**Hand-over after the visit to the state civil-protection academy**

The academy and its district schools teach new drone pilots and will buy by tender, about 1,000 aircraft a year. They want a small training quadcopter with guards round its propellers, flown through goggles by a live camera picture. Beginners will bump walls, trees and each other all day.

What they hold in stock, and we must fit:
- 3.5 inch propellers: 89 mm across, hub 11 × 6 mm, 1.5 mm bore, two M2 screws 5 mm apart.
- Four-cell packs, 14.8 V, 850 to 1200 mAh, with XT60 plugs. Sections run to 35 wide × 28 high or 30 × 31 mm, lengths from 58 to 75 mm.
- Analogue 5.8 GHz goggles and 2.4 GHz ELRS handsets.

What the tender will ask:
- 240 g ready to fly with the 850 mAh pack, to stay safely in the class under 250 g.
- Ten minutes of gentle flight on that pack, at about 60 W.
- Full thrust at least five times the weight, so that a pupil can catch a fall.
- Transport compartment 235 × 215 × 100 mm, antenna fitted.
- A 5 N push from the side on a guard must not bring it onto a blade.
- It should fly on after a 1 m fall onto a hall floor.
- Camera adjustable from level to 30° up.
- −10 to 45 °C.
- The motors stop if the radio link is lost.
- Orange markings that show from above, for finding it in grass.
- Every broken part sold singly and changed at the school with ordinary hand tools.

We assemble and test in-house. Between our shop and regular suppliers we have printing, machining, sheet work, moulding in plastics and rubber, casting, extrusion, textiles and circuit-board assembly, but nobody who works carbon laminate.

**Design reasoning**

**1. What the brief means in loads**

- Weight: the parts add up to more than the 240 g asked. Frame and guards 55, canopy and nose 24, motors and propellers 48, electronics 29, camera 7, pack 98: 261 g, or 2.6 N. I size for that.
- Hover: 0.64 N a rotor.
- Fall: 1 m, stopped within 20 mm, is 50 g. The upper deck with its pack weighs about 140 g, so it pulls with 69 N. A nose-first fall of the whole aircraft puts about 130 N on the nose.

**2. Rotors close together, pack above them**

An 89 mm propeller in a 93 mm bore leaves about 2 mm at the tip. With its lip a ring is 99 mm across.

- *Pack between the rings, at blade height.* This gives the lowest body. But the 35.4 mm bay, two 1.1 mm walls and 1 mm of air each side need 39.6 mm between the lips. The aircraft becomes 238 mm wide; the limit is 235.
- *Pack under the plate.* It would take every landing, and needs legs over 31 mm tall.
- *Chosen: pack above the rings.* The rotors stand 112 mm apart across and 94 mm along, and only 13 mm remains between left and right lips. The boards lie low in the diamond between the rings. The deck's floor lies at 27.2 mm, above the ring tops at 26.

The price is a tall body that covers the inner edges of the propeller discs.

**3. Direct drive**

The propeller sits on the bell of a bought 1504 outrunner, 3000 rpm a volt.

- That is 3.2 mN m an ampere, so 12.6 A gives 40 mN m; the motor is rated for 15 A peak.
- At that torque I estimate 28,000 rpm and 4.4 N. Hover then takes 40 × 0.64 / 4.4 = 6 mN m, against 20 lasting.
- Four motors draw 50 A. The XT60 carries 60, the 850 mAh pack 0.85 × 75 = 64.

The motor's pilot is only 2 mm high, so a front propeller can be tipped out from under the nose. Its two M2 × 8 screws bear on the hub and reach 2 mm into the bell; an M2 × 10 would touch the bearing tube. Turned caps under the heads would add 4 g on the four rotors.

**4. A base plate that bends and cools**

Carbon laminate would be lighter, but we have no source for it. I take 2 mm 7075-T6. It bends before it breaks, takes threads and spreads heat.

- The arms widen from 5.4 to 9.6 mm, with a 3 mm slot under the spoke. The weakest section is the slot's inner end: 4.4 N × 40.5 mm / (5.8 × 2² / 6) = 46 MPa, far below yield at about 500. A 1 m fall onto one foot brings 130 N, so 1,360 MPa: without the guard's help the arm bends.
- Two thermal pads carry the speed controller's heat into the plate: 2.2 mm / (6 W/mK × 120 mm²) = 3 K/W. At an estimated 4.5 W that is 14 K.

**5. Guards that yield**

One moulding holds the front and rear ring of a side. Four single rings would each lose the neighbour that braces them. One piece for all four would turn any broken ring into a whole new guard.

- The rings share a wall 1.0 to 0.8 mm thick, which thins out in the lip's bevel. Elsewhere the wall is about 0.8, under a lip cored to 0.9.
- Spokes are channels open to the top, 4.6 mm deep at the seat, so they come out of the mould without slides.
- The material is PA6-GF30. Plain PA6 would save 4 g of 26 and be less apt to crack at a notch, but once damp it would bend onto a blade under 4 N, and 5 are asked.

The seat's 1 mm floor is clamped between arm and motor. The M2 × 5 motor screws go 2 mm into the base and stop 1.2 mm below the winding; an M2 × 6 would leave 0.2.

**6. The deck: one tray for pack and nose**

The tray is PA6-GF30, because its side walls, 1.1 mm thick and up to 14.8 high, carry the nose as beams.

- The bay is 35.4 mm wide and 31.9 high, so both pack shapes enter. The mouth flares at 30°.
- A front stop sets the pack's place. The 62 mm pack lies under 9 mm of the 10 mm strap, a 58 mm one under 5. A pack over 65.5 mm overhangs the tray.
- Four aluminium standoffs carry the deck. Their spigots pass through guard and tray, so the screws tighten on metal while the washer nips the plastic by 0.05 mm.

**7. Nose and camera**

Two PA6 nose plates stand on tabs of the tray and are joined by two aluminium cross ties. The plates reach over 3 mm beyond the lens hood at any tilt, so a wall meets them first.

The camera tilts on two M2 screws that squeeze TPU pads. Holding it takes under 1 mN m at rest; I estimate 30 mN m of friction. A post on the chin stops it level, and pegs on the nose plates at 35°. A servo would add weight for a setting changed once a lesson.

**8. Canopy and soft parts**

The canopy is PA6, 0.7 mm thick, and 1.1 where it hangs free beside the nose. Feet, chin, hood, inlays and tail mount are TPU, which gives in a knock and snaps or presses into place. The PC-ABS side trims spread the canopy screws' load over the thin skin. Trims, inlays and tail mount are orange. Each side of the canopy carries a warning label, 32 × 7 mm.

**9. Making, at 1,000 a year**

- Plate: laser-cut, stack holes drilled and tapped in a jig, anodised.
- Plastic pieces: injection moulded. The volume pays for moulds, and no other process we have gives 0.7 mm walls in tough nylon this quickly. They need draft, even walls and rounded inside corners.
- Standoffs, ties: turned from 6061-T6.
- Two FR4 boards: etched, placed, reflowed.
- Bought: motors, propellers, camera, radios, antenna, pack, strap, connectors, capacitor, grommets, lock nuts, thermal pads, foam, labels, cable ties and 46 screws.

**10. Wiring**

- Three wires run from each motor beside its arm, tied once, and are soldered to the speed controller from below, where nothing covers the pads.
- Camera, receiver and transmitter have three-, four- and five-way plugs, so none fits another's socket. Their leads have 35 mm to spare, to be plugged in with the deck held above the frame.
- The antenna's coax has a loop in the nose, so the canopy can be lifted before it is unplugged.

**11. Assembly and service**

1. Thermal pads, stack screws, both boards, nuts, battery socket and the boards' eight-way lead on the plate. The stack screws tighten in the plate and stand as studs.
2. Standoffs, guards, motors; solder, press in the feet, tie the wires.
3. On the bench: tray, transmitter, upper tie, left nose plate with the receiver, lower tie, chin, left cheek, camera; then right nose plate and cheek, inlays, strap.
4. Plug in the deck and screw it down.
5. Canopy with labels, tail mount and antenna, then trims and screws.
6. Power up through the current limiter and check motor direction, arming and link loss; only then fit propellers.
7. Pack in from the tail, strapped with its balance plug.

**12. Check against the brief**

- Propellers: met, 93 mm rings for 89, and a 1.5 mm pilot with two M2 threads 5 mm apart. Goggles, handsets: met, 5.8 GHz analogue and 2.4 GHz ELRS. Packs: met in size, in a bay of 35.4 × 31.9 mm; a 31 mm high one squeezes the 12 mm foam under the roof to 2.3 mm, which is to be tested.
- 240 g: **missed**, 261 g before wires. It falls outside the class under 250 g. Guards, canopy and tray are already near the thinnest we can mould. The canopy and nose must shrink to what camera and antenna need, one board replace two, and lighter motors use the spare thrust. 261 − 240 = 21 g must be saved, and wires, plugs and terminals come on top; whether these steps save that much has to be worked out.
- Ten minutes: 12.6 Wh × 0.8 / 60 W = 10.1 min. No margin, and cold packs and lighter motors each take some of it; to be tested with both.
- Thrust: 17.6 / 2.6 N = 6.8 times the weight by estimate, less with larger packs and lighter motors, and it must stay above five; to be tested.
- Compartment: met, 211 × 194 × 88 mm with the antenna, in 235 × 215 × 100.
- 5 N on a guard: likely by estimate, not yet shown. Plain PA6 would take 8 N dry at the weakest place and under half that once it has taken up water. PA6-GF30 has about 6 GPa damp, against 3.4 for plain PA6 dry: 8 × 6 / 3.4 = 14 N. That leaves out heat: a damp guard must be pushed at 45 °C, and its wall thickened if it touches. In a harder crash the blades will still rub.
- 1 m fall: to be tested. PA6-GF30 is more apt to crack than plain PA6, and the corners where spokes meet seat and ring are still sharp. They must be rounded first; radii that can be moulded and clear the motor's wires have to be worked out. So do the guard's share of a fall onto one foot, with a thicker arm if that is too small, and the tray's hold on the nose at 130 N.
- Bumps all day: not shown; guards with rounded corners need a test of repeated knocks.
- Camera: met, 0 to 35° for the 30° asked.
- −10 to 45 °C: to be tested, the speed controller first.
- Link loss: a controller setting, tested on every aircraft.
- Orange markings: met; from above show the oval trim, 19.5 × 9.2 mm, four side trims, two inlays of 18 × 3.3 mm and the tail mount.
- Hand-tool repair: met for propellers, canopy, nose and tray, and for camera, radios and flight controller if sold with their leads. **Missed** for motors, speed controller and battery socket, which are soldered. The motor wires need plugs for 15 A, and the battery leads screw terminals on the board; both add weight, and their places have to be worked out. To be tested for guards and base plate, once the plugs are in: the wire ties must be cut, and the motors' plugs drawn up between the spokes.

Two more limits: the rings guard the sides, not fingers from above or below. The labels on the canopy and the manual say that the motors are switched off at the handset before anyone reaches for the aircraft, as even the battery plug lies between the rear rings. The motor supply has no fuse, as is usual on such aircraft, and pulling the battery plug is the only isolation. Both hazards stay open: a grille over the rings and a fuse for 50 A have to be worked out, with their weight, and the academy asked whether it would take the aircraft without them. The first power-up after assembly or a repair goes through a current limiter, here and at the schools; each school is sent one with its first aircraft.

Open points:

- The model that follows doesn't yet have the rounded spoke corners, the smaller canopy and nose, the single board, the lighter motors, the plugs and terminals, or a grille and a fuse.
- The spoke corners hold up its release, as a cracked guard could hurt someone; so do weight, plugs and terminals, as the tender asks for them, and the grille and fuse until the academy has answered.

design.py (build123d, millimetres) builds the pieces and their assembly, and ends with product, the parts list, where each made piece names the folder of its shop programs. Its other words: bodies: what moves as one, the first standing still; joins: how the copies of a body hold; joints: a tree, each at 0 in the pose drawn; holds_by: the pair that keeps a setting, or hand, or load; stops: copies that meet at the end of a range; cables: drawn only; order: each copy with the way it comes from, and how far; show: about six seconds of the product at work; comes_out: pulls right out; in_place: wound, tied or threaded where it sits; yearly: how many are made in a year; spec: the ratings, loads, sizes and flows of such a product; drives: what moves each axis; balances: it walks, flies, swims or balances. Part 1 of 3:

FILE: design.py
"""T3.5 FPV training quadcopter with ring guards. The nose points to -y, so the aircraft's left side is +x."""

import functools
import math

from build123d import *


DRAFT = 1
SHUT_OFF = 3  # draft of textured walls, and where steel shuts on steel
M2, M2_PITCH, M2_CORE, M2_CLEAR, M2_HEAD_ROOM = 2, 0.4, 1.6, 2.3, 4.4
BUTTON, WASHER, WASHER_ROOM = (3.5, 1.3), (5, 0.3), 5.4  # M2 button head, and its captive washer: diameter, height
LEAD_IN = 0.3
CORNER = 0.45  # radius where two moulded walls meet
TPU_GRIP = 0.4  # a hole in TPU is this much smaller than what it grips

# Rotor axes
MOTOR_X, MOTOR_Y = 56, 47
MOTOR_Z = 6
ROTORS = {"front left": (1, -1), "front right": (-1, -1), "rear right": (-1, 1), "rear left": (1, 1)}
ARM_SWEEP = 28  # of each arm, from the x axis
WIRE_SKEW = 33  # the motor wires leave this far beside the arm
MOTOR_PCD = 12  # motor foot: 4 x M2 on 12

# Base plate
PLATE_Z, PLATE_T, PLATE_CORNER = 3, 2, 2
PLATE_TOP = PLATE_Z + PLATE_T
PAD_D, PAD_HOLE, LOBE_D = 9, 5, 6  # under a motor; a lobe lies round each screw
ARM_TIP, ARM_ROOT, ARM_L = 5.4, 9.6, 50
ARM_SLOT = (10.5, 42, 3)  # under the spoke: from, to, width
END_BAR, SIDE_BAR = (21, 28.4), 3.2  # between the arms: from y, to y; width
TAIL_W, TAIL_PAD, SOCKET_Y = 4.5, (11, 6), 57
STACK_PITCH = 25.5  # standard 25.5 x 25.5 M2 board pattern

# Standoffs and cross ties. Their spigots pass through the plastic, so that each screw tightens on metal
STANDOFF_X, STANDOFF_Y, STANDOFF_D, COLLAR_D, COLLAR_T = 9.5, 25, 3.6, 5, 1
TIE_D, SPIGOT_D, SPIGOT_HOLE, NIP = 4.5, 3.4, 3.6, 0.05  # the washer nips the plastic before it seats
POST_THREAD, POST_DRILLED, POST_EDGE = 6, 7.5, 0.15

# Guards
RING_IN, RING_WALL, RING_OUT, RING_DRAFT = 46.5, 0.8, 49.5, 0.6  # radii and wall
RING_Z, RING_H, LIP_T, LIP_EDGE, LIP_BEVEL = 16, 10, 1.6, 0.3, (0.7, 0.4)  # the bevel inside the lip: width, depth
RING_TOP, LIP_Z = RING_Z + RING_H, RING_Z + RING_H - LIP_T
LIP_SKIN = 0.9  # the lip is cored out from below to this
WEB_REACH, WEB_INNER, WEB_ROUND = 22, 18, 0.6  # where the two rings join: outward and inward of the motors' line; radius of its corners
SEAT_D, SEAT_Z, SEAT_WALL, SEAT_HOLE = 24, 1, 1, 7
SEAT_RIM_D, SEAT_RIM_H, SEAT_SLIT = 19.8, 2.4, (-135, 1.2)  # slit in the front seats' skirt: heading, width
SPOKE_W, SPOKE_T, SPOKE_WALL = 4.6, (4.6, 2.4), 0.8  # a channel, deep at the seat and shallow at the ring
SPOKE_FLARE = (42.5, 7.4)  # toward the ring: from this radius, to this width
SPOKE_OUTER, SPOKE_REAR = {-1: -65, 1: -48}, 85  # headings; the outer one in the front and in the rear ring
FORK_FROM, FORK_SPREAD, FORK_W = 34, 11, 1.6
LUG_Z, LUG_T, LUG_D, LUG_ROOT = 22.3, 1.2, 6.6, 11  # they lie on the standoffs
LUG_TOP = LUG_Z + LUG_T
FOOT_IN, FOOT_TAB_W, FOOT_TAB_H, FOOT_GRIP = 16.4, 7.5, 3.6, 0.24
FOOT_GROOVE = (9, 10.2, 2)  # it is cored out from above: from radius, to radius, depth
FOOT_BEAD, FOOT_BEAD_Z = 0.2, 1.5  # in the seat's skirt; it keeps the foot

# Motor 1504, 9 slots and 12 poles; heights from the underside of its base
BASE_D, BASE_T, SCALLOP_D, SCALLOP_R = 17, 3, 5, 8
LEAD_SLOT = (4.4, 4.9, 1.9)  # the leads' way out, under a bridge in the base: from this radius, width, height
TUBE_D, TUBE_TOP, SHAFT_D = 6.6, 10.6, 2
STATOR_D, STATOR_Z, STATOR_H, SLOTS = 15, 5, 4, 9
YOKE_D, TOOTH_W, SHOE_T, SLOT_MOUTH, COIL_T, COIL_FROM, COIL_TO = 8.4, 1.3, 0.6, 1, 0.8, 4.4, 6.7
BELL_D, BELL_Z, BELL_SEAM, BELL_SHOULDER, BELL_EDGE = 18.5, 4.2, 10.2, 11.4, 0.2
BELL_BORE, BELL_CEILING = 15.8, 10.8
HUB_D, HUB_Z, HUB_H = 11, 14.5, 6
PILOT_D, PILOT_H, MOUNT_R = 1.5, 2, 2.5  # standard T-mount: a 1.5 pilot and two M2, 5 apart
SHAFT_TOP = HUB_Z + PILOT_H
VENTS, VENT_R, VENT_W, VENT_ARC = 6, 6.8, 2, 33
MOUNT_HOLE = 2.2  # for the two screws, whose heads lie on the propeller's hub

# Propeller, 89 across with a pitch of about 63. Rows: radius, chord, blade angle, thickness
BLADES, HUB_BORE, TRAILING_EDGE, CAMBER = 5, 1.49, 0.2, 0.04  # the bore is a push fit on the pilot
BLADE_Z = 1.9  # all sections lie level, so that spinning doesn't bend a blade up toward the nose
BLADE = [(4.2, 4.6, 32, 1.7), (9, 7.6, 32, 1.4), (15, 10.6, 29, 1.2), (22, 10.2, 24, 1), (30, 8, 18.5, 0.8), (38, 5.4, 15, 0.55), (44.4, 3, 13, 0.35)]
AEROFOIL = [(0.02, 0.39), (0.1, 0.78), (0.3, 1), (0.55, 0.82), (0.8, 0.42), (1, 0)]  # from the nose: share of the chord, share of the thickness
BLADE_PHASE = {-1: 90, 1: 34}  # of the left rotors, front and rear

# Battery and its tray. The bay takes 850 to 1200 mAh: packs to 35 x 28 or 30 x 31 in section, and from 58 long
PACK_W, PACK_L, PACK_H, PACK_EDGE, PACK_REAR = 33, 62, 25, 3, 38.5  # the 850 mAh pack
PACK_FRONT = PACK_REAR - PACK_L
BAY_W, BAY_FRONT, BAY_FLARE, BAY_FLARE_Y, BAY_MOUTH = 35.4, -28.5, 30, 21, 27
TRAY_TOP, TRAY_T, TRAY_FRONT, TRAY_END = 28, 0.8, -58, 42
TRAY_Z, PACK_TOP = TRAY_TOP - TRAY_T, TRAY_TOP + PACK_H
LEAD_WINDOW, TRAY_WINDOWS = (16, 4, -32.4), [(25, 37, 0), (10, 9, 33.5)]  # width, length, y
AIR_WINDOW = (6.5, 17, 9.5, -46)  # under the transmitter: width, length, x, y
STOP_T, STOP_H, STOP_LOW = 1.1, 6, 16  # the battery's front stop; beyond this width it climbs to the side walls
STOP_NICHE = 7  # it keeps a pack under the strap, and steps forward round each front screw by a niche this wide
WELL_D, WELL_BORE, WELL_T = 7.5, 6, 0.9
WELL_Z = LUG_TOP + WELL_T
GIRDER = [(-71, 2), (-62.4, 3.6), (-61.4, 14.8, 4), (-24, 14.8), (12, 4.5), (BAY_MOUTH + 1, 4.5)]  # the side walls carry the nose: y, height
GIRDER_X, GIRDER_T, GIRDER_JOG, GIRDER_DRAFT = 16.2, 1.1, -35.5, 0.5  # they step in between the nose plates
TONGUE_W, TONGUE_EAR = 20, 3  # the strap goes round it
PACK_STRAP_Y, PACK_STRAP_W, PACK_STRAP_T = 34.5, 10, 0.8
PACK_PAD, PACK_PAD_Y = (14, 20, 8.7), 1  # foam under the roof: 12 thick, drawn as the pack squeezes it
TABS_Y, TAB_L, TAB_T, TAB_END = (-66, -42), 6, 2.2, 18.6
TRAY_NOSE = (11, -72)  # prongs beside the camera: from x, tip
BOSS_X, BOSS_Y, BOSS_D, BOSS_FOOT, BOSS_PILOT, BOSS_CORE = 23.4, (-4, 27), 4, 5.6, 1.25, (2.6, 37.5)  # the core: diameter, top

# Canopy: each facet by three points of its left half
ROOF, CANOPY_T, LEDGE, SKIRT_Z, CANOPY_REAR, BROW_LIP, ROOF_BLEND = 62, 0.7, 44.5, 29.5, 40, 53.3, 1.5
ROOF_FACET = [(0, 0, ROOF), (10, 0, ROOF), (0, 10, ROOF)]
SHOULDER_FACET = [(14, 9, ROOF), (13, -37, ROOF), (20, 15, 56)]
BROW_FACET = [(0, -45, ROOF), (10, -45, ROOF), (0, -56.4, 55.3)]
TEMPLE_FACET = [(10.1, -45, ROOF), (11.5, -56.4, 55.3), (18.5, -45.3, 55.5)]
LIP_FACET = [(0, -57.4, 55), (10, -57.4, 55), (0, -58.6, 31)]
HULL = [ROOF_FACET, SHOULDER_FACET, BROW_FACET, TEMPLE_FACET, LIP_FACET, [(20.1, 15, 56), (19.5, -28, 56), (21, 15, 31)]]
FAIRING_SIDES = [[(21.8, -44, 50), (21.8, -36, 50), (22.8, -44, 30)], [(21.8, -37, 50), (18, -23, 50), (22.8, -36.8, 30)]]
FAIRING = [ROOF_FACET, SHOULDER_FACET, BROW_FACET, TEMPLE_FACET, LIP_FACET, *FAIRING_SIDES]
FAIRING_T = 1.1  # its sides hang free beside the nose plates, and are thicker
RAILS = [[(0, 0, LEDGE), (10, 0, LEDGE), (0, 10, LEDGE)], [(27, 0, LEDGE), (27, 20, LEDGE), (27.8, 0, SKIRT_Z)],
         [(27, -8, LEDGE), (23.5, -19, LEDGE), (27.8, -8.2, SKIRT_Z)], [(0, -19.5, LEDGE), (10, -19.5, LEDGE), (0, -24, SKIRT_Z)],
         [(27, 27, LEDGE), (24, 40, LEDGE), (27.8, 27.2, SKIRT_Z)]]
NOSE_NOTCH = [(11.2, -64), (11.2, -56.4), (13.8, -48.8), (18.5, -44), (26, -50.4), (26, -64)]
SIDE_VENT = [(14.6, -18.7), (15.7, -19.7), (17.4, -27), (17.2, -31), (14.4, -26)]
SIDE_SLIT, SIDE_HOLES = (17, 6.5, 4.4, 115), [(16.5, -2.7, 1.8), (18.2, -35, 1.2)]  # x, y, length, angle; x, y, diameter
SIDE_ARCH = [(0, 29), (4, 39.5), (19, 39.5), (23, 29)]  # air outlet
BROW_PANEL, RELIEF = [(0.7, -46), (9.1, -46), (10.2, -55.3), (1.2, -55.3), (0.7, -53.6)], 0.5
ROOF_WING = [(1.9, -0.8), (3.3, 5.5), (6.1, 11.9), (7, 10.8), (7, -11.6), (4.3, -9.6), (4.9, -4.7)]
ROOF_HOLES, WING_HOLES, HOLE_D = [(7, 15.2), (7.5, -16.3), (5.6, -22.2)], (5.7, -6, 3.4, 4), 1.1  # wing: x, first y, step, count
DOME, SPINE = (2.2, -6.5, 2.1), (2.4, -13.9, 3.6, 1.1)  # x, y, radius; width, from, to, height
GRILLE, WHISKER = (4, 2, 4.4, -19), (4, -13.2, 3.4, -40)  # slots, pitch, length, y; x, y, length, angle
FIN_PLAN, FIN_TOP, FIN_RIBS, FIN_STUD = [(1.2, 2.1), (4.9, 11.3), (5.9, 18.6)], 65.6, (5, 1.6), (7.4, 2.2)
REAR_CUT, TAIL_ROOF = 19.6, (12.6, 26)  # the roof goes on under the tail mount: half width, end
HORN_X, HORN_Y, HORN_TOP, HORN_W, HORN_L, HORN_SILL = 9.3, 21.4, 70.3, 3.6, 3.4, 64
RAIL_BLOCK, TRIM_H, TRIM_SEAT = (10.7, 22.2, 4.4), 2.5, 1  # block between the trims: from, to, width
FRONT_TRIM, FRONT_TRIM_SLOPE, TRIM_SCORE = [(2, 14), (2.6, 1), (2.6, -5), (2, -10), (0.7, -13)], (-5, 1.1), 8
REAR_TRIM, REAR_TRIM_KNOB, REAR_TRIM_TURN = [(2.3, -4.5), (2.6, 0), (1.4, 8)], (9.5, 3.4), 5
TRIM_PEG_Y, TRIM_PEG_D, TRIM_PEG_L, CANOPY_SCREW = 8, 1.6, 1, (1.6, 6, 3, 1.3)  # screw: d, length, head, head height
OVAL_Y, OVAL, OVAL_EYE, OVAL_T, OVAL_SUNK = -33.3, (19.5, 9.2), (14, 5.4), 1.1, 0.4
OVAL_BLEND = 65  # the roof thickens under its seat
LABEL, LABEL_AT = (32, 7, 0.2), (0.5, 51.5)  # on each side of the canopy: length, height, thickness; y, z of its middle

# Tail mount and video antenna
TAIL_BLOCK, TAIL_FLANGE = (11.4, 18.8, 24.8, 66.3), (24.4, 16.6, 26, 1.4)  # width, from y, to y, top or thickness
FLANGE_BEVEL, COAX_SLOT, COAX_Z = (2, 0.9), 2.8, 60.1  # the bevel leads a tall pack in; the slot lets a U.FL plug through
ANTENNA_AT, STALK_D, STALK_UP, STALK_L, STALK_BEND = (-2.7, 21.9, 62.7), 3.4, 6.6, 22.3, 5
FERRULE, HORN_BARB = (4, 1.2), 0.55  # they snap into the tail mount and over the posts' sills
ANTENNA_LEAN, ANTENNA_SKEW, ANTENNA_CAP, COAX_D = 62, 7, (11.3, 8.3), 0.8  # it leans aft, and a little to the right

# Nose. Outlines are y, z and corner radius; the chin's is x, y and corner radius
NOSE_X, NOSE_Z, NOSE_LEAN, NOSE_W, NOSE_T, NOSE_EDGE = 18, 16, 3, 5.7, 1, 0.5
NOSE_TOP = 57
NOSE = [(-36.5, RING_TOP + 0.2, 1), (-36.5, 32, 3), (-48, 43, 3), (-50.8, NOSE_TOP, 2.5), (-81, NOSE_TOP, 14), (-95, 42, 16), (-97.5, 15, 2.5), (-83, 15, 3), (-81.4, RING_TOP + 0.2, 2)]
NOSE_OPEN = [(-30, 22), (-30, 43.2), (-64, 43.2), (-78, 39.2), (-78, 22)]  # no rim here: the tray passes
INLAY_X, INLAY_Y, INLAY, INLAY_SUNK = 17.3, -62.8, (3.3, 18, 1.3), 1
INLAY_PEG = (5, 1.7, 1.3, 2.4)  # from the middle, diameter, length, barb
TIES, TIE_X, SOCKET_D = [(-57, 38.5), (-90.4, 20.6)], GIRDER_X + GIRDER_T, 6.6  # TIE_X: their shoulders
CHEEK = [(-51, RING_TOP + 0.3, 2), (-51, 42.8, 3), (-68.5, 42.8, 3), (-82, 35, 8), (-93.4, 24.2, 4), (-93.4, 16.5, 2.4), (-85.8, 16.5, 2.4), (-87, RING_TOP + 0.3, 0.6)]
CHEEK_X, CHEEK_T, CHEEK_SEAT = 28.2, 0.8, 20.2
CHEEK_BEVELS = [[(CHEEK_X, -60, 30), (CHEEK_X, -60, 40), (22.5, -51, 30)], [(CHEEK_X, -70, 31.5), (CHEEK_X, -80, 31.5), (24.6, -70, 18.5)],
                [(CHEEK_X, -60, 38.5), (CHEEK_X, -70, 38.5), (25, -60, 42.8)]]
CHEEK_RIBS, CHEEK_RIB_D = [(-83.5, 32.7), (-87.2, 29.2)], 2.4
CHIN = [(11.8, -79, 6), (11.8, -92, 3), (4.5, -95, 10)]
CHIN_Z, CHIN_T, CHIN_RIM, CHIN_EAR, CHIN_SLOT, CHIN_STOP = 15.4, 1.1, 19, (8, 14), (6.4, 2.4, -90.1), (2.6, -83.5)

# Camera: 19 mm micro size, an M2 insert in each side, M12 lens. Lengths run forward from its pivot
PIVOT_Y, PIVOT_Z, TILT, TILT_MOST = -74.5, 34.4, 30, 35
CAMERA_W, CAMERA_FACE, CAMERA_BACK, LENS_D, LENS_FRONT, GLASS_D = 19, 3, 6.5, 14, 11.5, 5.4
HOOD_D, HOOD_FRONT, HOOD_MOUTH, HOOD_FLANGE, HOOD_T, HOOD_LUG = 21, 13, 16, (25.6, 23, 7), 0.8, (3, 31)  # flange: width, height, corner; lugs: width, angle
PIVOT_BOSS, PIVOT_SEAT, STOP_D, STOP_UP = 4.8, 18.7, 3.2, 7
PAD_T, PAD_LIP, PAD_LIP_T = 1, 4.5, 2  # friction pads that wrap the camera's sides

# Electronics
BOARD_T, BOARD_HOLE, BOARD_CORNER = 1.2, 3, 3
ESC_SIZE, FC_SIZE = (47, 44), (34, 34)
GROMMET_D, GROMMET_H, GROMMET_FLANGE, NUT_T, NUT_H = 4.4, 7.2, 2.2, 1.6, 2.2
ESC_Z = PLATE_TOP + GROMMET_FLANGE
FC_Z = ESC_Z + GROMMET_H
ESC_TOP, FC_TOP = ESC_Z + BOARD_T, FC_Z + BOARD_T
PHASE_X, PHASE_Y, PHASE_HOLE = 21.7, (8.2, 13, 17.8), 1  # motor pads on the speed controller
BATTERY_PAD, BATTERY_HOLE = (5.8, 19), 2.6
CAPACITOR, CAPACITOR_Y, CAPACITOR_PAD, CAPACITOR_HOLE = (8, 11.5), 23, (1.75, 20.2), 0.8
TAPE, VTX, VTX_Y, RECEIVER, RECEIVER_AT = (10, 10, 1), (22, 20, 3.5), -45.5, (10, 11, 2), (-59.5, 48.4)  # the receiver's y and z on the left nose plate
XT60, XT60_PITCH, XT60_NOSE, XT60_CUP, XT60_PIN = (15.5, 16, 8.1), 7.2, (13.3, 7.7, 5.9), (4.2, 4.2), 3.5  # Amass XT60
XH_PLUG, XH_PITCH = (14.8, 7.5, 4), 2.5  # JST XH, five ways: the pack's balance plug
SH_DEPTH, SH_H, SH_MOUTH, SH_GRIP, SH_INSET = 4.25, 2.9, 3, 2, 0.8  # JST SH, 1 mm pitch, side entry
VIDEO_SOCKET_X, LOOP_Z = 4.7, 51  # the leads' spare length lies this high in the nose
LEAD_WAYS = {"Camera": 3, "Transmitter": 5, "Receiver": 4}  # no plug fits another's socket
GAP_PAD, GAP_PAD_AT = (5, 12, GROMMET_FLANGE), (11, 4)  # between bare parts of the speed controller's underside and the plate: 2.5 thick, drawn as it is squeezed
STRAP_W, STRAP_T, STRAP_HEAD, WIRE_TIE_AT = 2.5, 0.8, (3.6, 4, 3), 24
WIRE_D, WIRE_PITCH, WIRE_BESIDE, POWER_D, SIGNAL_D, BALANCE_D = 1.5, 1.55, 6.2, 3.2, 0.8, 1.1

UP = (Align.CENTER, Align.CENTER, Align.MIN)
STACK = [(sx * STACK_PITCH / 2, sy * STACK_PITCH / 2) for sx, sy in ROTORS.values()]
STANDOFFS = [(sx * STANDOFF_X, sy * STANDOFF_Y) for sx, sy in ROTORS.values()]


def tan(degrees):
    return math.tan(math.radians(degrees))


def polar(r, degrees):
    return r * math.cos(math.radians(degrees)), r * math.sin(math.radians(degrees))


def both_sides(half):
    return [*half, *[(-p[0], *p[1:]) for p in reversed(half)]]


def oblong(x0, x1, y0, y1):
    return [(x0, y0), (x1, y0), (x1, y1), (x0, y1)]


def outline(points, plane=Plane.XY):
    """A polygon; a third number rounds that corner."""
    clockwise = sum(a[0] * b[1] - a[1] * b[0] for a, b in zip(points, [*points[1:], points[0]])) < 0
    with BuildSketch(plane) as sketch:
        Polygon(*[p[:2] for p in (points[::-1] if clockwise else points)], align=None)
        for x, y, r in (p for p in points if len(p) > 2):
            fillet(sketch.vertices().sort_by_distance((x, y, 0))[0], r)
    return sketch.sketch


def prism(points, start, end, lean=0, plane=Plane.XY):
    """The outline at start, drafted so that it narrows toward end."""
    way = math.copysign(1, end - start)
    with BuildPart() as body:
        extrude(outline([(x, way * y, *r) for x, y, *r in points]), abs(end - start))
        if lean:
            draft(body.faces().sort_by(Axis.Z)[1:-1], Plane.XY, lean)
    return Plane(plane.offset(start).origin, plane.x_dir, plane.z_dir * way) * body.part


def pin(at, d, start, end, lean=0, plane=Plane.XY):
    """A round boss or core pin of diameter d at start."""
    with BuildPart() as body:
        way = plane.z_dir * math.copysign(1, end - start)
        with Locations(Plane(plane.from_local_coords((*at, start)), z_dir=way)):
            if lean:
                Cone(d / 2, d / 2 - abs(end - start) * tan(lean), abs(end - start), align=UP)
            else:
                Cylinder(d / 2, abs(end - start), align=UP)
    return body.part


def turned(profile):
    """A solid of revolution from (radius, z) points."""
    with BuildPart() as body:
        revolve(outline(profile, Plane.XZ), Axis.Z)
    return body.part


def facet(points, inside):
    """The plane through three points, facing away from inside."""
    a, b, c = map(Vector, points)
    normal = (b - a).cross(c - a).normalized()
    return Plane(a, z_dir=normal if normal.dot(a - Vector(inside)) > 0 else -normal)


def over(plane, x, y):
    """The point of a sloping plane above x, y, in that plane's own coordinates."""
    return tuple(plane.to_local_coords(Axis((x, y, 0), (0, 0, 1)).intersect(plane)))[:2]


def rounded(pocket):
    """A pocket that opens downward, with its corners rounded."""
    with BuildPart() as body:
        add(pocket)
        fillet([e for edges in body.edges().group_by(Axis.Z)[1:] for e in edges], CORNER)
    return body.part


def mirrored(part):
    with BuildPart() as other:
        mirror(part, Plane.YZ)
    return other.part


def arm_heading(sx, sy):
    """From a motor along its arm."""
    return 90 + sy * 180 * (sy > 0) + sx * -sy * (90 - ARM_SWEEP)


def wire_heading(sx, sy):
    return arm_heading(sx, sy) + sx * sy * WIRE_SKEW


def motor_holes(sx, sy):
    return [(sx * MOTOR_X + x, sy * MOTOR_Y + y) for x, y in (polar(MOTOR_PCD / 2, wire_heading(sx, sy) + 45 + 90 * k) for k in range(4))]


# ---------------------------------------------------------------- frame

def arm_half(along):
    """Half the width of an arm, so far from its motor."""
    return (ARM_TIP + (ARM_ROOT - ARM_TIP) * along / ARM_L) / 2


def make_base_plate():
    (inner, outer), (start, end, slot), motors = END_BAR, ARM_SLOT, [(sx * MOTOR_X, sy * MOTOR_Y) for sx, sy in ROTORS.values()]
    screws = [p for side in ROTORS.values() for p in motor_holes(*side)]
    with BuildPart() as plate:
        with BuildSketch():
            Rectangle(STACK_PITCH + SIDE_BAR, 2 * outer)
            Rectangle(STACK_PITCH - SIDE_BAR, 2 * inner, mode=Mode.SUBTRACT)
            with Locations(*both_sides([(GAP_PAD_AT[0], 0)])):  # lands for the thermal pads
                RectangleRounded(GAP_PAD[0], GAP_PAD[1] + 2 * (GAP_PAD_AT[1] + PLATE_CORNER), PLATE_CORNER)
            with Locations((0, inner + 1)):
                Rectangle(TAIL_W, SOCKET_Y - inner, align=(Align.CENTER, Align.MIN))
            with Locations((0, SOCKET_Y)):
                SlotOverall(*TAIL_PAD)
            for at, side in zip(motors, ROTORS.values()):
                with Locations(Location(at, arm_heading(*side))):
                    Circle(PAD_D / 2)
                    Polygon((0, -ARM_TIP / 2), (ARM_L, -ARM_ROOT / 2), (ARM_L, ARM_ROOT / 2), (0, ARM_TIP / 2), align=None)
            with Locations(*screws, *STACK):
                Circle(LOBE_D / 2)
            offset(amount=PLATE_CORNER)  # out and back again rounds every inside corner
            offset(amount=-PLATE_CORNER)
            for at, side in zip(motors, ROTORS.values()):
                with Locations(Location(at, arm_heading(*side)) * Pos((start + end) / 2, 0)):
                    SlotOverall(end - start, slot, mode=Mode.SUBTRACT)
            for places, d in ((motors, PAD_HOLE), (screws + STANDOFFS, M2_CLEAR), (STACK, M2)):  # the stack's holes are tapped
                with Locations(*places):
                    Circle(d / 2, mode=Mode.SUBTRACT)
        extrude(amount=PLATE_T)
    return plate.part


def spoke_z(r):
    """A spoke's underside climbs from the seat to the ring."""
    return PLATE_TOP + (r - SEAT_D / 2) * (RING_Z - PLATE_TOP) / (RING_IN - SEAT_D / 2)


def spoke():
    """Along x from a motor's axis: a channel from the seat's rim to the ring."""
    (root, tip), (knee, flared), rim, start, end = SPOKE_T, SPOKE_FLARE, SEAT_RIM_D / 2 - 0.7, SEAT_D / 2 - 0.4, RING_IN + 0.4
    rows = [(rim, SPOKE_W, PLATE_TOP + 0.2, MOTOR_Z + SEAT_RIM_H - 0.1),
            *[(r, width, spoke_z(r), spoke_z(r) + root + (tip - root) * (r - start) / (end - start)) for r, width in ((start, SPOKE_W), (SEAT_D / 2 + 2, SPOKE_W), (knee, SPOKE_W), (end, flared))]]
    with BuildPart() as bar:
        for r, width, low, high in rows:
            half, floor = width / 2, max(low + SPOKE_WALL, MOTOR_Z + 0.1)
            with BuildSketch(Plane.YZ.offset(r)):
                add(outline(both_sides([(half, low), (half - 0.04, high - 0.3), (half - 0.3, high), (half - SPOKE_WALL, high), (half - SPOKE_WALL - 0.04, floor, CORNER)])))
        loft(ruled=True)
    return bar.part


def fork(turn):
    """A branch from the front ring's rear spoke to the ring."""
    a, b = (Vector(*polar(r, heading), spoke_z(r)) for r, heading in ((FORK_FROM, SPOKE_REAR + turn / 4), (RING_IN + 0.4, SPOKE_REAR + turn)))
    along, half, t = Vector(b.X - a.X, b.Y - a.Y, 0).normalized(), FORK_W / 2, SPOKE_T[1] - 0.4
    with BuildPart() as bar:
        section = outline(both_sides([(half, 0), (half, t - 0.3), (half - 0.3, t)]), Plane(a, Vector(-along.Y, along.X, 0), along))
        extrude(section, (b - a).length, dir=(b - a).normalized())
        add(prism(oblong(0, RING_IN, (SPOKE_WALL - SPOKE_W) / 2, (SPOKE_W - SPOKE_WALL) / 2), 0, RING_TOP), rotation=(0, 0, SPOKE_REAR), mode=Mode.SUBTRACT)  # it starts in the spoke's wall
    return bar.part


def ring_bore():
    top, (wide, deep) = RING_IN + RING_H * tan(RING_DRAFT), LIP_BEVEL
    return turned([(0, RING_Z - 1), (RING_IN, RING_Z - 1), (RING_IN, RING_Z), (top, RING_TOP - deep), (top + wide, RING_TOP), (0, RING_TOP)])


def motor_seat(sy):
    """The cup that a motor stands on, with its three spokes, about the motor's axis."""
    r, lean, inner = SEAT_D / 2, (MOTOR_Z - SEAT_Z) * tan(DRAFT), arm_heading(1, sy)
    bead = [(r - SEAT_WALL, FOOT_BEAD_Z + FOOT_BEAD, CORNER), (r - SEAT_WALL - FOOT_BEAD, FOOT_BEAD_Z), (r - SEAT_WALL - FOOT_BEAD, SEAT_Z + 0.2), (r - SEAT_WALL, SEAT_Z)]
    with BuildPart() as seat:
        add(turned([(SEAT_HOLE / 2, PLATE_TOP), (r - SEAT_WALL - lean, PLATE_TOP, CORNER), *bead, (r - lean, SEAT_Z), (r, MOTOR_Z - 0.5), (r - 0.5, MOTOR_Z),
                    (SEAT_RIM_D / 2, MOTOR_Z, CORNER), (SEAT_RIM_D / 2 - 0.1, MOTOR_Z + SEAT_RIM_H), (BASE_D / 2 + 0.4, MOTOR_Z + SEAT_RIM_H), (BASE_D / 2 + 0.1, MOTOR_Z, CORNER), (SEAT_HOLE / 2, MOTOR_Z)]))
        for heading in (SPOKE_OUTER[sy], SPOKE_REAR, inner):
            add(spoke(), rotation=(0, 0, heading))
        if sy < 0:
            add([fork(-FORK_SPREAD), fork(FORK_SPREAD)])
            add(prism(oblong(r - 3, r + 1, -SEAT_SLIT[1] / 2, SEAT_SLIT[1] / 2), SEAT_Z - 1, FOOT_TAB_H, 1), rotation=(0, 0, SEAT_SLIT[0]), mode=Mode.SUBTRACT)
        add(prism(oblong(r - 3, r + 1, -arm_half(r) - 0.5, arm_half(r) + 0.5), SEAT_Z - 1, PLATE_TOP, 2), rotation=(0, 0, inner), mode=Mode.SUBTRACT)  # the arm passes
        add(prism(oblong(r - 4.5, r - 1.6, -LEAD_SLOT[1] / 2, LEAD_SLOT[1] / 2), MOTOR_Z, MOTOR_Z + SEAT_RIM_H, -2), rotation=(0, 0, wire_heading(1, sy)), mode=Mode.SUBTRACT)  # the leads pass
        add(prism(oblong(-FOOT_TAB_W / 2 - 0.2, FOOT_TAB_W / 2 + 0.2, -r - 1, -r + 3), SEAT_Z - 1, FOOT_TAB_H + 0.2, 1), mode=Mode.SUBTRACT)  # clocks the foot
        with Locations((0, 0, MOTOR_Z - 0.5)), PolarLocations(MOTOR_PCD / 2, 4, wire_heading(1, sy) + 45):
            Cylinder(M2_CLEAR / 2, 2, mode=Mode.SUBTRACT)
    return seat.part


def lug_place(sy):
    """On a left standoff, with x toward its motor."""
    return Location((STANDOFF_X, sy * STANDOFF_Y), sy * math.degrees(math.atan2(MOTOR_Y - STANDOFF_Y, MOTOR_X - STANDOFF_X)))


def lug_plan():
    ring = math.hypot(MOTOR_X - STANDOFF_X, MOTOR_Y - STANDOFF_Y) - RING_IN - 0.3
    return [(-LUG_D / 2, -LUG_D / 2 + 0.9, 2.6), (ring, -LUG_ROOT / 2), (ring, LUG_ROOT / 2), (-LUG_D / 2, LUG_D / 2 - 0.9, 2.6)]


def lug_section():
    """About a motor's axis: a lug blends into the ring's wall, and reaches up to the lip."""
    wall, far, foot = RING_IN + RING_WALL + (LUG_Z - RING_Z) * tan(RING_DRAFT), RING_OUT + LUG_D, LUG_Z - 2 * CORNER
    return turned([(RING_IN, foot), (wall - 0.1, foot), (wall - 0.1, LUG_Z, 1.8 * CORNER), (far, LUG_Z), (far, LUG_TOP), (RING_OUT + CORNER, LUG_TOP),
                   (RING_OUT - 0.1, LIP_Z + CORNER), (RING_IN, LIP_Z + CORNER)])


def lug_notch():
    """Room in the lip for the tray's well."""
    return pin((0, 0), WELL_D + 0.3, LUG_TOP, RING_TOP, -2)


def ring_pair(r, web_from):
    """Two discs and the web between them."""
    with BuildSketch() as plan:
        with Locations((MOTOR_X, -MOTOR_Y), (MOTOR_X, MOTOR_Y)):
            Circle(r)
        add(outline(oblong(web_from, MOTOR_X + WEB_REACH, -8, 8)))
        fillet([v for v in plan.vertices() if abs(v.Y) < 8], WEB_ROUND)
    return plan.sketch


def ring_plans():
    """The walls' outline under the lip, and the lip's."""
    return ring_pair(RING_IN + RING_WALL + (LIP_Z - RING_Z) * tan(RING_DRAFT), MOTOR_X + WEB_REACH - RING_WALL - 0.1), ring_pair(RING_OUT, MOTOR_X - WEB_INNER)


def lip_groove():
    """It cores out the lip and the web from below, and stops short of the lugs."""
    walls, lips = ring_plans()
    with BuildPart() as groove:
        with BuildSketch(Plane.XY.offset(LIP_Z)):
            add(lips)
            offset(amount=-LIP_SKIN)
            add(walls, mode=Mode.SUBTRACT)
            with Locations(lug_place(-1), lug_place(1)):
                Circle(LUG_ROOT / 2 + 2, mode=Mode.SUBTRACT)
        extrude(amount=LIP_T - LIP_SKIN)
        fillet(groove.edges().group_by(Axis.Z)[-1], CORNER)
    return groove.part


@functools.cache
def make_guard_left():
    (walls, lips), motors = ring_plans(), [(MOTOR_X, -MOTOR_Y), (MOTOR_X, MOTOR_Y)]
    with BuildPart() as lugs:
        for sy in (-1, 1):
            add(prism(lug_plan(), RING_Z, RING_TOP).moved(lug_place(sy)) & lug_section().moved(Pos(MOTOR_X, sy * MOTOR_Y)))
    with BuildPart() as guard:
        extrude(walls.moved(Pos(0, 0, LIP_Z)), RING_Z - LIP_Z)
        draft(guard.faces().sort_by(Axis.Z)[1:-1], Plane.XY.offset(LIP_Z), -RING_DRAFT)
        extrude(lips.moved(Pos(0, 0, LIP_Z)), LIP_T)
        chamfer(guard.edges().group_by(Axis.Z)[-1], LIP_EDGE)
        add(lip_groove(), mode=Mode.SUBTRACT)
        add(lugs.part)
        with Locations(lug_place(-1), lug_place(1)):
            add([lug_notch(), pin((0, 0), SPIGOT_HOLE, LUG_Z, LUG_TOP)], mode=Mode.SUBTRACT)
        with Locations(*motors):
            add(ring_bore(), mode=Mode.SUBTRACT)
        for x, y in motors:
            with Locations((x, y)):
                add(motor_seat(math.copysign(1, y)))
    return guard.part


def make_guard_right():
    return mirrored(make_guard_left())


def make_foot():
    r = SEAT_D / 2 - SEAT_WALL + FOOT_GRIP
    waist, (inner, outer, deep) = r - FOOT_BEAD, FOOT_GROOVE
    groove = [(outer, PLATE_Z), (outer - 0.05, PLATE_Z - deep, CORNER), (inner + 0.05, PLATE_Z - deep, CORNER), (inner, PLATE_Z)]
    with BuildPart() as foot:
        add(turned([(FOOT_IN / 2 + 0.4, 0), (waist - 0.5, 0), (waist, 0.5), (waist, FOOT_BEAD_Z), (r, FOOT_BEAD_Z + FOOT_BEAD), (r, PLATE_Z - 0.5), (r - 0.5, PLATE_Z),
                    *groove, (FOOT_IN / 2, PLATE_Z), (FOOT_IN / 2, 0.4)]))
        with BuildSketch(Plane.XY.offset(0.5)):  # the tab that shows in the seat's skirt
            Circle(SEAT_D / 2 + 0.2)
            Circle(r - 0.6, mode=Mode.SUBTRACT)
            Rectangle(FOOT_TAB_W, SEAT_D, align=(Align.CENTER, Align.MAX), mode=Mode.INTERSECT)
        extrude(amount=FOOT_TAB_H - 0.6)
    return foot.part


def tapped_post(outside):
    """A turned post with an M2 thread in each end; outside: radius and height, from the bottom up."""
    core, length = M2_CORE / 2, outside[-1][1]
    hole = [(M2 / 2, 0), (M2 / 2, POST_THREAD), (core, POST_THREAD), (core, POST_DRILLED), (0, POST_DRILLED + core / tan(59))]
    return turned([*reversed(hole), *outside, *[(x, length - z) for x, z in hole]])


def spigot(shoulder_d, length):
    """Radius and depth, from its end to behind its shoulder."""
    r, c = SPIGOT_D / 2, POST_EDGE
    return [(r - c, 0), (r, c), (r, length), (shoulder_d / 2 - c, length), (shoulder_d / 2, length + c)]


STANDOFF_L, TIE_L = WELL_Z - NIP - PLATE_TOP, 2 * (CHEEK_SEAT - NIP)
STANDOFF_HEAD, TIE_END = spigot(COLLAR_D, WELL_Z - NIP - LUG_Z), spigot(TIE_D, TIE_L / 2 - TIE_X)


def standoff_shank():
    """Radius and height, from its foot to the collar."""
    r, collar = STANDOFF_D / 2, LUG_Z - COLLAR_T - PLATE_TOP
    return [(r - POST_EDGE, 0), (r, POST_EDGE), (r, collar - (COLLAR_D / 2 - r)), (COLLAR_D / 2, collar)]


def make_standoff():
    return tapped_post([*standoff_shank(), *[(r, STANDOFF_L - depth) for r, depth in reversed(STANDOFF_HEAD)]])


def make_cross_tie():
    return tapped_post([*TIE_END, *[(r, TIE_L - depth) for r, depth in reversed(TIE_END)]])


def girder_plan(more=0):
    """The inner face of the left side wall, or a line so much further out; it flares at the bay's mouth."""
    half = BAY_W / 2
    line = [(GIRDER_X, GIRDER[0][0]), (GIRDER_X, GIRDER_JOG), (half, BAY_FRONT), (half, BAY_FLARE_Y), (half + (BAY_MOUTH - BAY_FLARE_Y) * tan(BAY_FLARE), BAY_MOUTH)]
    return [(x + more, y) for x, y in line]


def tray_room(half):
    """The room between the side walls, before or behind the battery's stop."""
    with BuildPart() as room:
        add(prism(both_sides(half), TRAY_TOP, LEDGE, -GIRDER_DRAFT))
        fillet(room.edges().group_by(Axis.Z)[0], CORNER)
    return room.part


def stop_plan(side, ahead=0):
    """The left half of the battery stop's face, or a line so much ahead of it, from the middle to that x."""
    inner, outer = (STANDOFF_X + s * (STOP_NICHE / 2 + ahead) for s in (-1, 1))
    face, niche, r = PACK_FRONT - ahead, BAY_FRONT - ahead, 2 * CORNER
    return [(inner, face, r), (inner, niche, r), (outer, niche, r), (outer, face, r), (side, face, r)]


def girders():
    """The tray's side walls, which guide the battery and carry the nose, and the battery's stop, which ties them."""
    (nose, jog, knee, flare, mouth), front, rear = girder_plan(), GIRDER[0][0], GIRDER[-1][0]
    with BuildPart() as walls:
        add(prism(both_sides(girder_plan(GIRDER_T)), TRAY_TOP, LEDGE, GIRDER_DRAFT))
        add(prism([(front, TRAY_TOP), *[(y, TRAY_TOP + h, *r) for y, h, *r in GIRDER], (rear, TRAY_TOP)], -BOSS_X, BOSS_X, plane=Plane.YZ), mode=Mode.INTERSECT)
        add(tray_room([(nose[0], front - 2), jog, knee, *reversed(stop_plan(knee[0], STOP_T))]), mode=Mode.SUBTRACT)
        add(tray_room([*stop_plan(knee[0]), flare, (mouth[0] + 2 * tan(BAY_FLARE), BAY_MOUTH + 2)]), mode=Mode.SUBTRACT)
        add(prism(both_sides([(STOP_LOW / 2, TRAY_TOP + STOP_H, 4), (GIRDER_X, LEDGE)]), 0, -2 * BAY_FRONT, plane=Plane.XZ), mode=Mode.SUBTRACT)
        add(pin(TIES[0], TIE_D + 0.1, -TAB_END, TAB_END, plane=Plane.YZ), mode=Mode.SUBTRACT)
    return walls.part


def tray_well():
    """It keeps a screw's head 2 below the battery: its outside, and the room in it."""
    r, bore = WELL_D / 2, WELL_BORE / 2
    return (turned([(0, LUG_TOP), (r, LUG_TOP), (r + (TRAY_Z - LUG_TOP) * tan(DRAFT), TRAY_Z, CORNER), (r + CORNER + 0.08, TRAY_Z), (r, TRAY_TOP), (0, TRAY_TOP)]),
            turned([(0, LUG_TOP), (SPIGOT_HOLE / 2, LUG_TOP), (SPIGOT_HOLE / 2, WELL_Z), (bore - (TRAY_TOP - WELL_Z) * tan(DRAFT), WELL_Z, CORNER), (bore, TRAY_TOP), (0, TRAY_TOP)]))


def tray_boss():
    """A post for one of the canopy's screws, on its foot, and the room in it: a core from below, the screw's pilot from above."""
    r, top, (core, core_top), pilot = BOSS_D / 2, LEDGE - CANOPY_T, BOSS_CORE, BOSS_PILOT / 2
    return (turned([(0, TRAY_Z), (BOSS_FOOT / 2, TRAY_Z), (BOSS_FOOT / 2, TRAY_TOP), (r + (top - TRAY_TOP) * tan(0.8), TRAY_TOP, CORNER), (r, top), (0, top)]),
            turned([(0, TRAY_Z), (core / 2, TRAY_Z), (core / 2 - (core_top - TRAY_Z) * tan(0.8), core_top, CORNER), (pilot - 0.04, core_top), (pilot + 0.025, top), (0, top)]))


@functools.cache
def make_tray():
    (prong, tip), (_, *edge) = TRAY_NOSE, girder_plan(GIRDER_T)
    (before, behind), tongue = (PACK_STRAP_Y + s * (PACK_STRAP_W / 2 + 0.2) for s in (-1, 1)), TONGUE_W / 2
    with BuildPart() as tray:
        add(prism(both_sides([(prong, TRAY_FRONT, 1.5), (prong, tip, 1), (TIE_X, tip, 0.8), *edge, (edge[-1][0], before), (tongue, before, 0.5), (tongue, behind, 0.5),
                              (tongue + TONGUE_EAR, behind, 0.5), (tongue + TONGUE_EAR, TRAY_END, 1.5)]), TRAY_Z, TRAY_TOP))
        add(girders())
        with BuildSketch(Plane.XY.offset(TRAY_Z)):
            for w, length, y in (LEAD_WINDOW, *TRAY_WINDOWS):
                with Locations((0, y)):
                    RectangleRounded(w, length, min(length / 2 - 0.2, 4))
            with Locations(*both_sides([AIR_WINDOW[2:]])):
                RectangleRounded(*AIR_WINDOW[:2], 3)
        extrude(amount=TRAY_T, mode=Mode.SUBTRACT)
        for s in (-1, 1):
            for y in TABS_Y:
                add(prism(oblong(s * (TIE_X - 0.5), s * TAB_END, y - TAB_L / 2, y + TAB_L / 2), TRAY_Z, TRAY_Z + TAB_T))
            add(prism(oblong(s * (BAY_W / 2 + 0.5), s * BOSS_X, BOSS_Y[0] - BOSS_FOOT / 2, BOSS_Y[0] + BOSS_FOOT / 2), TRAY_Z, TRAY_TOP))
            add(prism(oblong(s * (BAY_W / 2 + 0.5), s * (BOSS_X - 1.5), BOSS_Y[0] - 0.5, BOSS_Y[0] + 0.5), TRAY_TOP, TRAY_TOP + 5, DRAFT))
        for (body, room), places in ((tray_boss(), both_sides([(BOSS_X, y) for y in BOSS_Y])), (tray_well(), STANDOFFS)):
            with Locations(*places):
                add(body)
                add(room, mode=Mode.SUBTRACT)
    return tray.part


# ---------------------------------------------------------------- canopy

def faceted(facets, inset, rear):
    """The convex body behind these facets and their mirror images."""
    with BuildPart() as body:
        with Locations((0, 0, SKIRT_Z)):
            Box(80, 140, 40, align=UP)
        for points in [*facets, [(0, rear, LEDGE), (10, rear, LEDGE), (0, rear + 1, LEDGE - 19)]]:
            for s in (1, -1):
                plane = facet([(s * x, y, z) for x, y, z in points], (0, -15 if facets is not FAIRING else -35, 38))
                if s > 0 or abs(plane.z_dir.X) > 1e-6:
                    split(bisect_by=plane.offset(-inset), keep=Keep.BOTTOM)
    return body.part


def fin(inset):
    (_, front), *_, (_, rear) = FIN_PLAN
    with BuildPart() as body:
        add(prism(both_sides([(x - inset, y + 4 * inset * (y == front) + inset * (y == rear)) for x, y in FIN_PLAN]), ROOF - 1.5, FIN_TOP + 1, SHUT_OFF if not inset else 1.5))
        split(bisect_by=fin_slope().offset(-inset), keep=Keep.BOTTOM)
    return body.part


def fin_slope():
    return facet([(0, FIN_PLAN[0][1], ROOF + 0.5), (5, FIN_PLAN[0][1], ROOF + 0.5), (0, FIN_PLAN[-1][1], FIN_TOP)], (0, 20, 40))


def horn(s, more, top):
    """One of the two tail posts; more is the wall round the tail mount's own post."""
    w, length = HORN_W / 2 + more, HORN_L / 2 + more
    with BuildPart() as body:
        add(prism(oblong(s * HORN_X - w, s * HORN_X + w, HORN_Y - length, HORN_Y + length), ROOF - CANOPY_T - 0.2, top, SHUT_OFF))
        fillet(body.edges().group_by(Axis.Z)[-1].filter_by(Axis.Y), 0.8 + more)
    return body.part


def above_skirt(edges):
    return [e for e in edges if e.center().Z > SKIRT_Z + 0.1]


@functools.cache
def canopy_skin():
    with BuildPart() as skin:
        for facets in (HULL, FAIRING):
            add(faceted(facets, 0, CANOPY_REAR))
        fillet([e for e in skin.edges() if min(v.Z for v in e.vertices()) > ROOF - 0.1 and e.center().Y < REAR_CUT], ROOF_BLEND)
        add(faceted(RAILS, 0, CANOPY_REAR))
        fillet([e for e in above_skirt(skin.edges(Select.NEW)) if e.center().Y < REAR_CUT], CORNER)
        add([horn(-1, 1.1, HORN_TOP), horn(1, 1.1, HORN_TOP)])
        fillet(skin.edges(Select.NEW), CORNER)
        add(fin(0))
    return skin.part


@functools.cache
def canopy_room():
    with BuildPart() as rails:
        add(faceted(RAILS, CANOPY_T, CANOPY_REAR))
        fillet(above_skirt(rails.edges()), CORNER)
    with BuildPart() as room:
        add(faceted(HULL, CANOPY_T, CANOPY_REAR + 2))
        add(faceted(FAIRING, CANOPY_T, CANOPY_REAR) & faceted(FAIRING_SIDES, FAIRING_T, CANOPY_REAR))
        fillet(above_skirt(room.edges()), ROOF_BLEND - CANOPY_T)
        add(rails.part)
        for s in (-1, 1):
            add(horn(s, 0, HORN_TOP - 1.1))
            start, end, w = RAIL_BLOCK
            add(rounded(prism(oblong(s * (BOSS_X - w / 2 + 1.1), s * (BOSS_X + w / 2 - 1.1), start + 1.1, end - 1.1), LEDGE - CANOPY_T, LEDGE + TRIM_H - 1.1, SHUT_OFF)))
        y = FIN_PLAN[1][1]
        add(rounded(prism(both_sides([(0.8, y - 3.5), (3.3, y + 1), (4.2, y + 6)]), ROOF - 2, ROOF + 4, SHUT_OFF) & fin(0).moved(Pos(0, 0, -1.05))))
    return room.part

@functools.cache
def canopy_openings():
    """What is open to above: the nose notches, vents, the tail's cut-away and the screw holes."""
    top, cuts = HORN_TOP + 1, []
    half, end = TAIL_ROOF
    for s in (-1, 1):
        flip = lambda points: [(s * x, y) for x, y in points]
        cuts += [prism(flip(NOSE_NOTCH), ROOF + 1, SKIRT_Z, SHUT_OFF), prism(flip(SIDE_VENT), ROOF, ROOF - 9, 1.5)]
        x, y, length, angle = SIDE_SLIT
        cuts += [prism(oblong(-length / 2, length / 2, -0.7, 0.7), ROOF, ROOF - 7.5, 1.5).moved(Location((s * x, y), 90 + s * (90 - angle)))]
        cuts += [pin((s * x, y), d + 0.1, ROOF, ROOF - 8.5, 0.6) for x, y, d in SIDE_HOLES]
        x, y, length, angle = WHISKER
        cuts += [prism(oblong(-length / 2, length / 2, -0.5, 0.5), ROOF + 1, ROOF - 2).moved(Location((s * x, y), s * angle))]
        x, y, step, count = WING_HOLES
        cuts += [pin((s * u, v), HOLE_D, ROOF + 1, ROOF - 2) for u, v in ROOF_HOLES + [(x, y + step * k) for k in range(count)]]
        cuts += [prism(oblong(s * HORN_X - 1.45, s * HORN_X + 1.45, HORN_Y - 4, HORN_Y - 1), HORN_TOP - 1.1, HORN_SILL, 1)]
        cuts += [prism(oblong(s * HORN_X - 3, s * HORN_X + 3, HORN_Y - 4, HORN_Y - 1), top, HORN_TOP - 1.1)]
        cuts += [pin((s * BOSS_X, y), CANOPY_SCREW[0] + 0.3, LEDGE + 1, LEDGE - 2) for y in BOSS_Y]
        cuts += [pin(tuple((place * Pos(0, TRIM_PEG_Y)).position)[:2], TRIM_PEG_D + 0.1, LEDGE + 1, LEDGE - 2) for place in trim_places(s)]
    cuts += [prism(both_sides([(half, end), (half, REAR_CUT), (21.5, REAR_CUT - 0.5), (21.9, CANOPY_REAR + 4)]), ROOF + 1, LEDGE, DRAFT)]
    w, front, rear, _ = TAIL_BLOCK
    cuts += [prism(oblong(-w / 2, w / 2, front - 0.2, end + 1), FIN_TOP + 1, ROOF - 2, 0.6)]
    count, pitch, length, y = GRILLE
    cuts += [prism(oblong(x - 0.5, x + 0.5, y - length / 2, y + length / 2 - abs(x) * 0.6), ROOF + 1, ROOF - 2) for x in ((k - (count - 1) / 2) * pitch for k in range(count))]
    return cuts


def canopy_arches():
    """What is open to below: the camera's mouth and the air outlets."""
    return [prism(oblong(-15, 15, -62, -51.5), BROW_LIP, SKIRT_Z - 1, -SHUT_OFF), prism(SIDE_ARCH, -30, 30, plane=Plane.YZ)]


def trim_places(s):
    return [Pos(s * BOSS_X, BOSS_Y[0], LEDGE), Pos(s * BOSS_X, BOSS_Y[1], LEDGE) * Rot(0, 0, s * REAR_TRIM_TURN)]


@functools.cache
def make_canopy():
    brow = facet(BROW_FACET, (0, 0, 40))
    with BuildPart() as canopy:
        add(canopy_skin())
        add(prism(both_sides([(SPINE[0] / 2, SPINE[1]), (SPINE[0] / 2, SPINE[2])]), ROOF - 0.2, ROOF + SPINE[3], 15))
        for s in (-1, 1):
            add(prism([(s * x, y) for x, y in ROOF_WING], ROOF - 0.1, ROOF + RELIEF, 12))
            panel = [over(brow, s * x, y) for x, y in BROW_PANEL]
            add(prism(panel, -0.1, RELIEF * 0.7, 35, brow))
            with Locations((s * DOME[0], DOME[1], ROOF - 0.4)):
                Sphere(DOME[2], arc_size1=0, align=UP)
            start, end, w = RAIL_BLOCK
            add(prism(oblong(s * (BOSS_X - w / 2 - 1.2), s * (BOSS_X + w / 2), start, end), LEDGE, LEDGE + TRIM_H - 0.1, SHUT_OFF))
        count, pitch = FIN_RIBS
        for x in ((k - (count - 1) / 2) * pitch for k in range(count)):
            rib = [over(fin_slope(), u, v) for u, v in oblong(x - 0.5, x + 0.5, FIN_PLAN[1][1] - 2 + abs(x), FIN_PLAN[-1][1] - 1)]
            add(prism(rib, -0.05, 0.3, 25, fin_slope()))
        add(pin((0, FIN_STUD[0]), FIN_STUD[1], ROOF + 1, ROOF + 2.3, 5))
        add(canopy_room(), mode=Mode.SUBTRACT)
        with BuildSketch(Plane.XY.offset(ROOF)):  # the oval trim's seat
            with Locations((0, OVAL_Y)):
                SlotOverall(OVAL[0] + 0.2, OVAL[1] + 0.2)
                Ellipse(OVAL_EYE[0] / 2 - 0.1, OVAL_EYE[1] / 2 - 0.1, mode=Mode.SUBTRACT)
        extrude(amount=-OVAL_SUNK, mode=Mode.SUBTRACT)
        with BuildSketch(Plane.XY.offset(ROOF - CANOPY_T)):
            with Locations((0, OVAL_Y)):
                SlotOverall(OVAL[0] + 3, OVAL[1] + 3)
        extrude(amount=-OVAL_SUNK, taper=OVAL_BLEND)
        add(canopy_openings(), mode=Mode.SUBTRACT)
        add(canopy_arches(), mode=Mode.SUBTRACT)
    return canopy.part


def trim_fixings():
    """The peg under a side trim, and the room for its screw."""
    return pin((0, TRIM_PEG_Y), TRIM_PEG_D, 0.1, -TRIM_PEG_L, 3), turned([(0, -1), (CANOPY_SCREW[0] / 2 + 0.15, -1), (CANOPY_SCREW[0] / 2 + 0.15, TRIM_SEAT), (CANOPY_SCREW[2] / 2 + 0.1, TRIM_SEAT), (CANOPY_SCREW[2] / 2 + 0.15, TRIM_H), (0, TRIM_H)])


def make_front_trim():
    (knee, low), tip = FRONT_TRIM_SLOPE, FRONT_TRIM[-1][1]
    peg, screw_room = trim_fixings()
    with BuildPart() as trim:
        add(prism(both_sides(FRONT_TRIM), 0, TRIM_H, SHUT_OFF))
        chamfer(trim.edges().group_by(Axis.Z)[-1], 0.3)
        split(bisect_by=facet([(0, knee, TRIM_H), (1, knee, TRIM_H), (0, tip, low)], (0, 0, 0)), keep=Keep.BOTTOM)
        add(peg)
        add(screw_room, mode=Mode.SUBTRACT)
        add(pin((0, tip + 4), 1.6, TRIM_H, low, 5), mode=Mode.SUBTRACT)
        add(prism(oblong(-4, 4, TRIM_SCORE - 0.3, TRIM_SCORE + 0.3), TRIM_H, TRIM_H - 0.3, 25), mode=Mode.SUBTRACT)
    return trim.part


def make_rear_trim():
    peg, screw_room = trim_fixings()
    with BuildPart() as trim:
        add(prism(both_sides(REAR_TRIM), 0, TRIM_H, SHUT_OFF))
        chamfer(trim.edges().group_by(Axis.Z)[-1], 0.3)
        add(pin((0, REAR_TRIM_KNOB[0]), REAR_TRIM_KNOB[1] + 0.4, 0, TRIM_H + 0.3, 4))
        add(pin((0, REAR_TRIM_KNOB[0]), 1.2, TRIM_H + 0.3, TRIM_H - 0.7, 5), mode=Mode.SUBTRACT)
        add(peg)
        add(screw_room, mode=Mode.SUBTRACT)
    return trim.part


def make_oval_trim():
    with BuildPart() as oval:
        with BuildSketch():
            SlotOverall(*OVAL)
        extrude(amount=OVAL_T)
        chamfer(oval.edges().group_by(Axis.Z)[-1], 0.25)
        with BuildSketch():
            Ellipse(OVAL_EYE[0] / 2, OVAL_EYE[1] / 2)
        extrude(amount=OVAL_T, mode=Mode.SUBTRACT)
    return oval.part


def make_warning_label():
    with BuildPart() as label:
        Box(*LABEL, align=UP)
    return label.part


def label_place(s):
    """On the canopy's side face, with x along it and z outward."""
    side = facet([(s * x, y, z) for x, y, z in HULL[-1]], (0, -15, 38))
    return Location(Plane(Axis((0, *LABEL_AT), (1, 0, 0)).intersect(side), (-side.z_dir.Y, side.z_dir.X, 0), side.z_dir))


def tail_mount_pockets():
    """The coax's way, a core under the block, and the bevel at the battery bay's mouth."""
    (w, front, rear, top), (x, y, z), foot = TAIL_BLOCK, ANTENNA_AT, ROOF - CANOPY_T - TAIL_FLANGE[3]
    (flange_w, start, end, _), (long, high), half = TAIL_FLANGE, FLANGE_BEVEL, COAX_SLOT / 2
    return [prism(oblong(x - half, x + half, start - 1, y + half), foot, z, DRAFT), prism(oblong(0.4, w / 2 - 1.3, front + 1.3, rear - 1.3), foot, top - 1.3, DRAFT),
            prism([(end - long, foot), (end + 1, foot), (end, foot + high)], -flange_w / 2, flange_w / 2, plane=Plane.YZ)]


def make_tail_mount():
    (w, front, rear, top), (flange_w, flange_front, flange_rear, t) = TAIL_BLOCK, TAIL_FLANGE
    x, y, z = ANTENNA_AT
    under = ROOF - CANOPY_T
    face = HORN_Y - HORN_L / 2 + (HORN_SILL - under) * tan(SHUT_OFF)
    with BuildPart() as mount:
        add(prism([(u, v, 1) for u, v in oblong(-flange_w / 2, flange_w / 2, flange_front, flange_rear)], under - t, under))
        add(prism(oblong(-w / 2 + 0.05, w / 2 - 0.05, front, rear), under, top, DRAFT))
        chamfer(mount.edges().group_by(Axis.Z)[-1].filter_by(Axis.Y), 0.8)
        for s in (-1, 1):
            add(horn(s, 0, HORN_TOP - 1.3))
            add(prism([(face - HORN_BARB, HORN_SILL), (HORN_Y, HORN_SILL), (HORN_Y, HORN_TOP - 2), (face + 0.3, HORN_TOP - 2)], s * HORN_X - 1.2, s * HORN_X + 1.2, plane=Plane.YZ))
        add(pin((x, y), STALK_D - TPU_GRIP, z, top + 1), mode=Mode.SUBTRACT)  # grips the antenna
        add(pin((x, y), FERRULE[0], z, z + FERRULE[1]), mode=Mode.SUBTRACT)
        add(tail_mount_pockets(), mode=Mode.SUBTRACT)
    return mount.part


# ---------------------------------------------------------------- nose

def nose_face(depth=0):
    """The left nose plate's outer face, or a plane that deep inside it."""
    return Plane((NOSE_X - depth, 0, NOSE_Z), (0, 1, 0), (1, 0, -tan(NOSE_LEAN)))


def nose_x(z):
    return NOSE_X + (z - NOSE_Z) * tan(NOSE_LEAN)


def inlay_pocket(height):
    with BuildPart() as pocket:
        with BuildSketch(Plane.XY.offset(NOSE_TOP - INLAY_SUNK)):
            with Locations((INLAY_X, INLAY_Y)):
                SlotOverall(INLAY[1] + 0.1, INLAY[0] + 0.1, rotation=90)
        extrude(amount=height, taper=-DRAFT)
        apart, d, length, _ = INLAY_PEG
        for s in (-1, 1):
            add(pin((INLAY_X, INLAY_Y + s * apart), d, NOSE_TOP - INLAY_SUNK, NOSE_TOP - INLAY_SUNK - length))
    return pocket.part


def camera_place(tilt=TILT):
    return Pos(0, PIVOT_Y, PIVOT_Z) * Rot(-tilt, 0, 0)
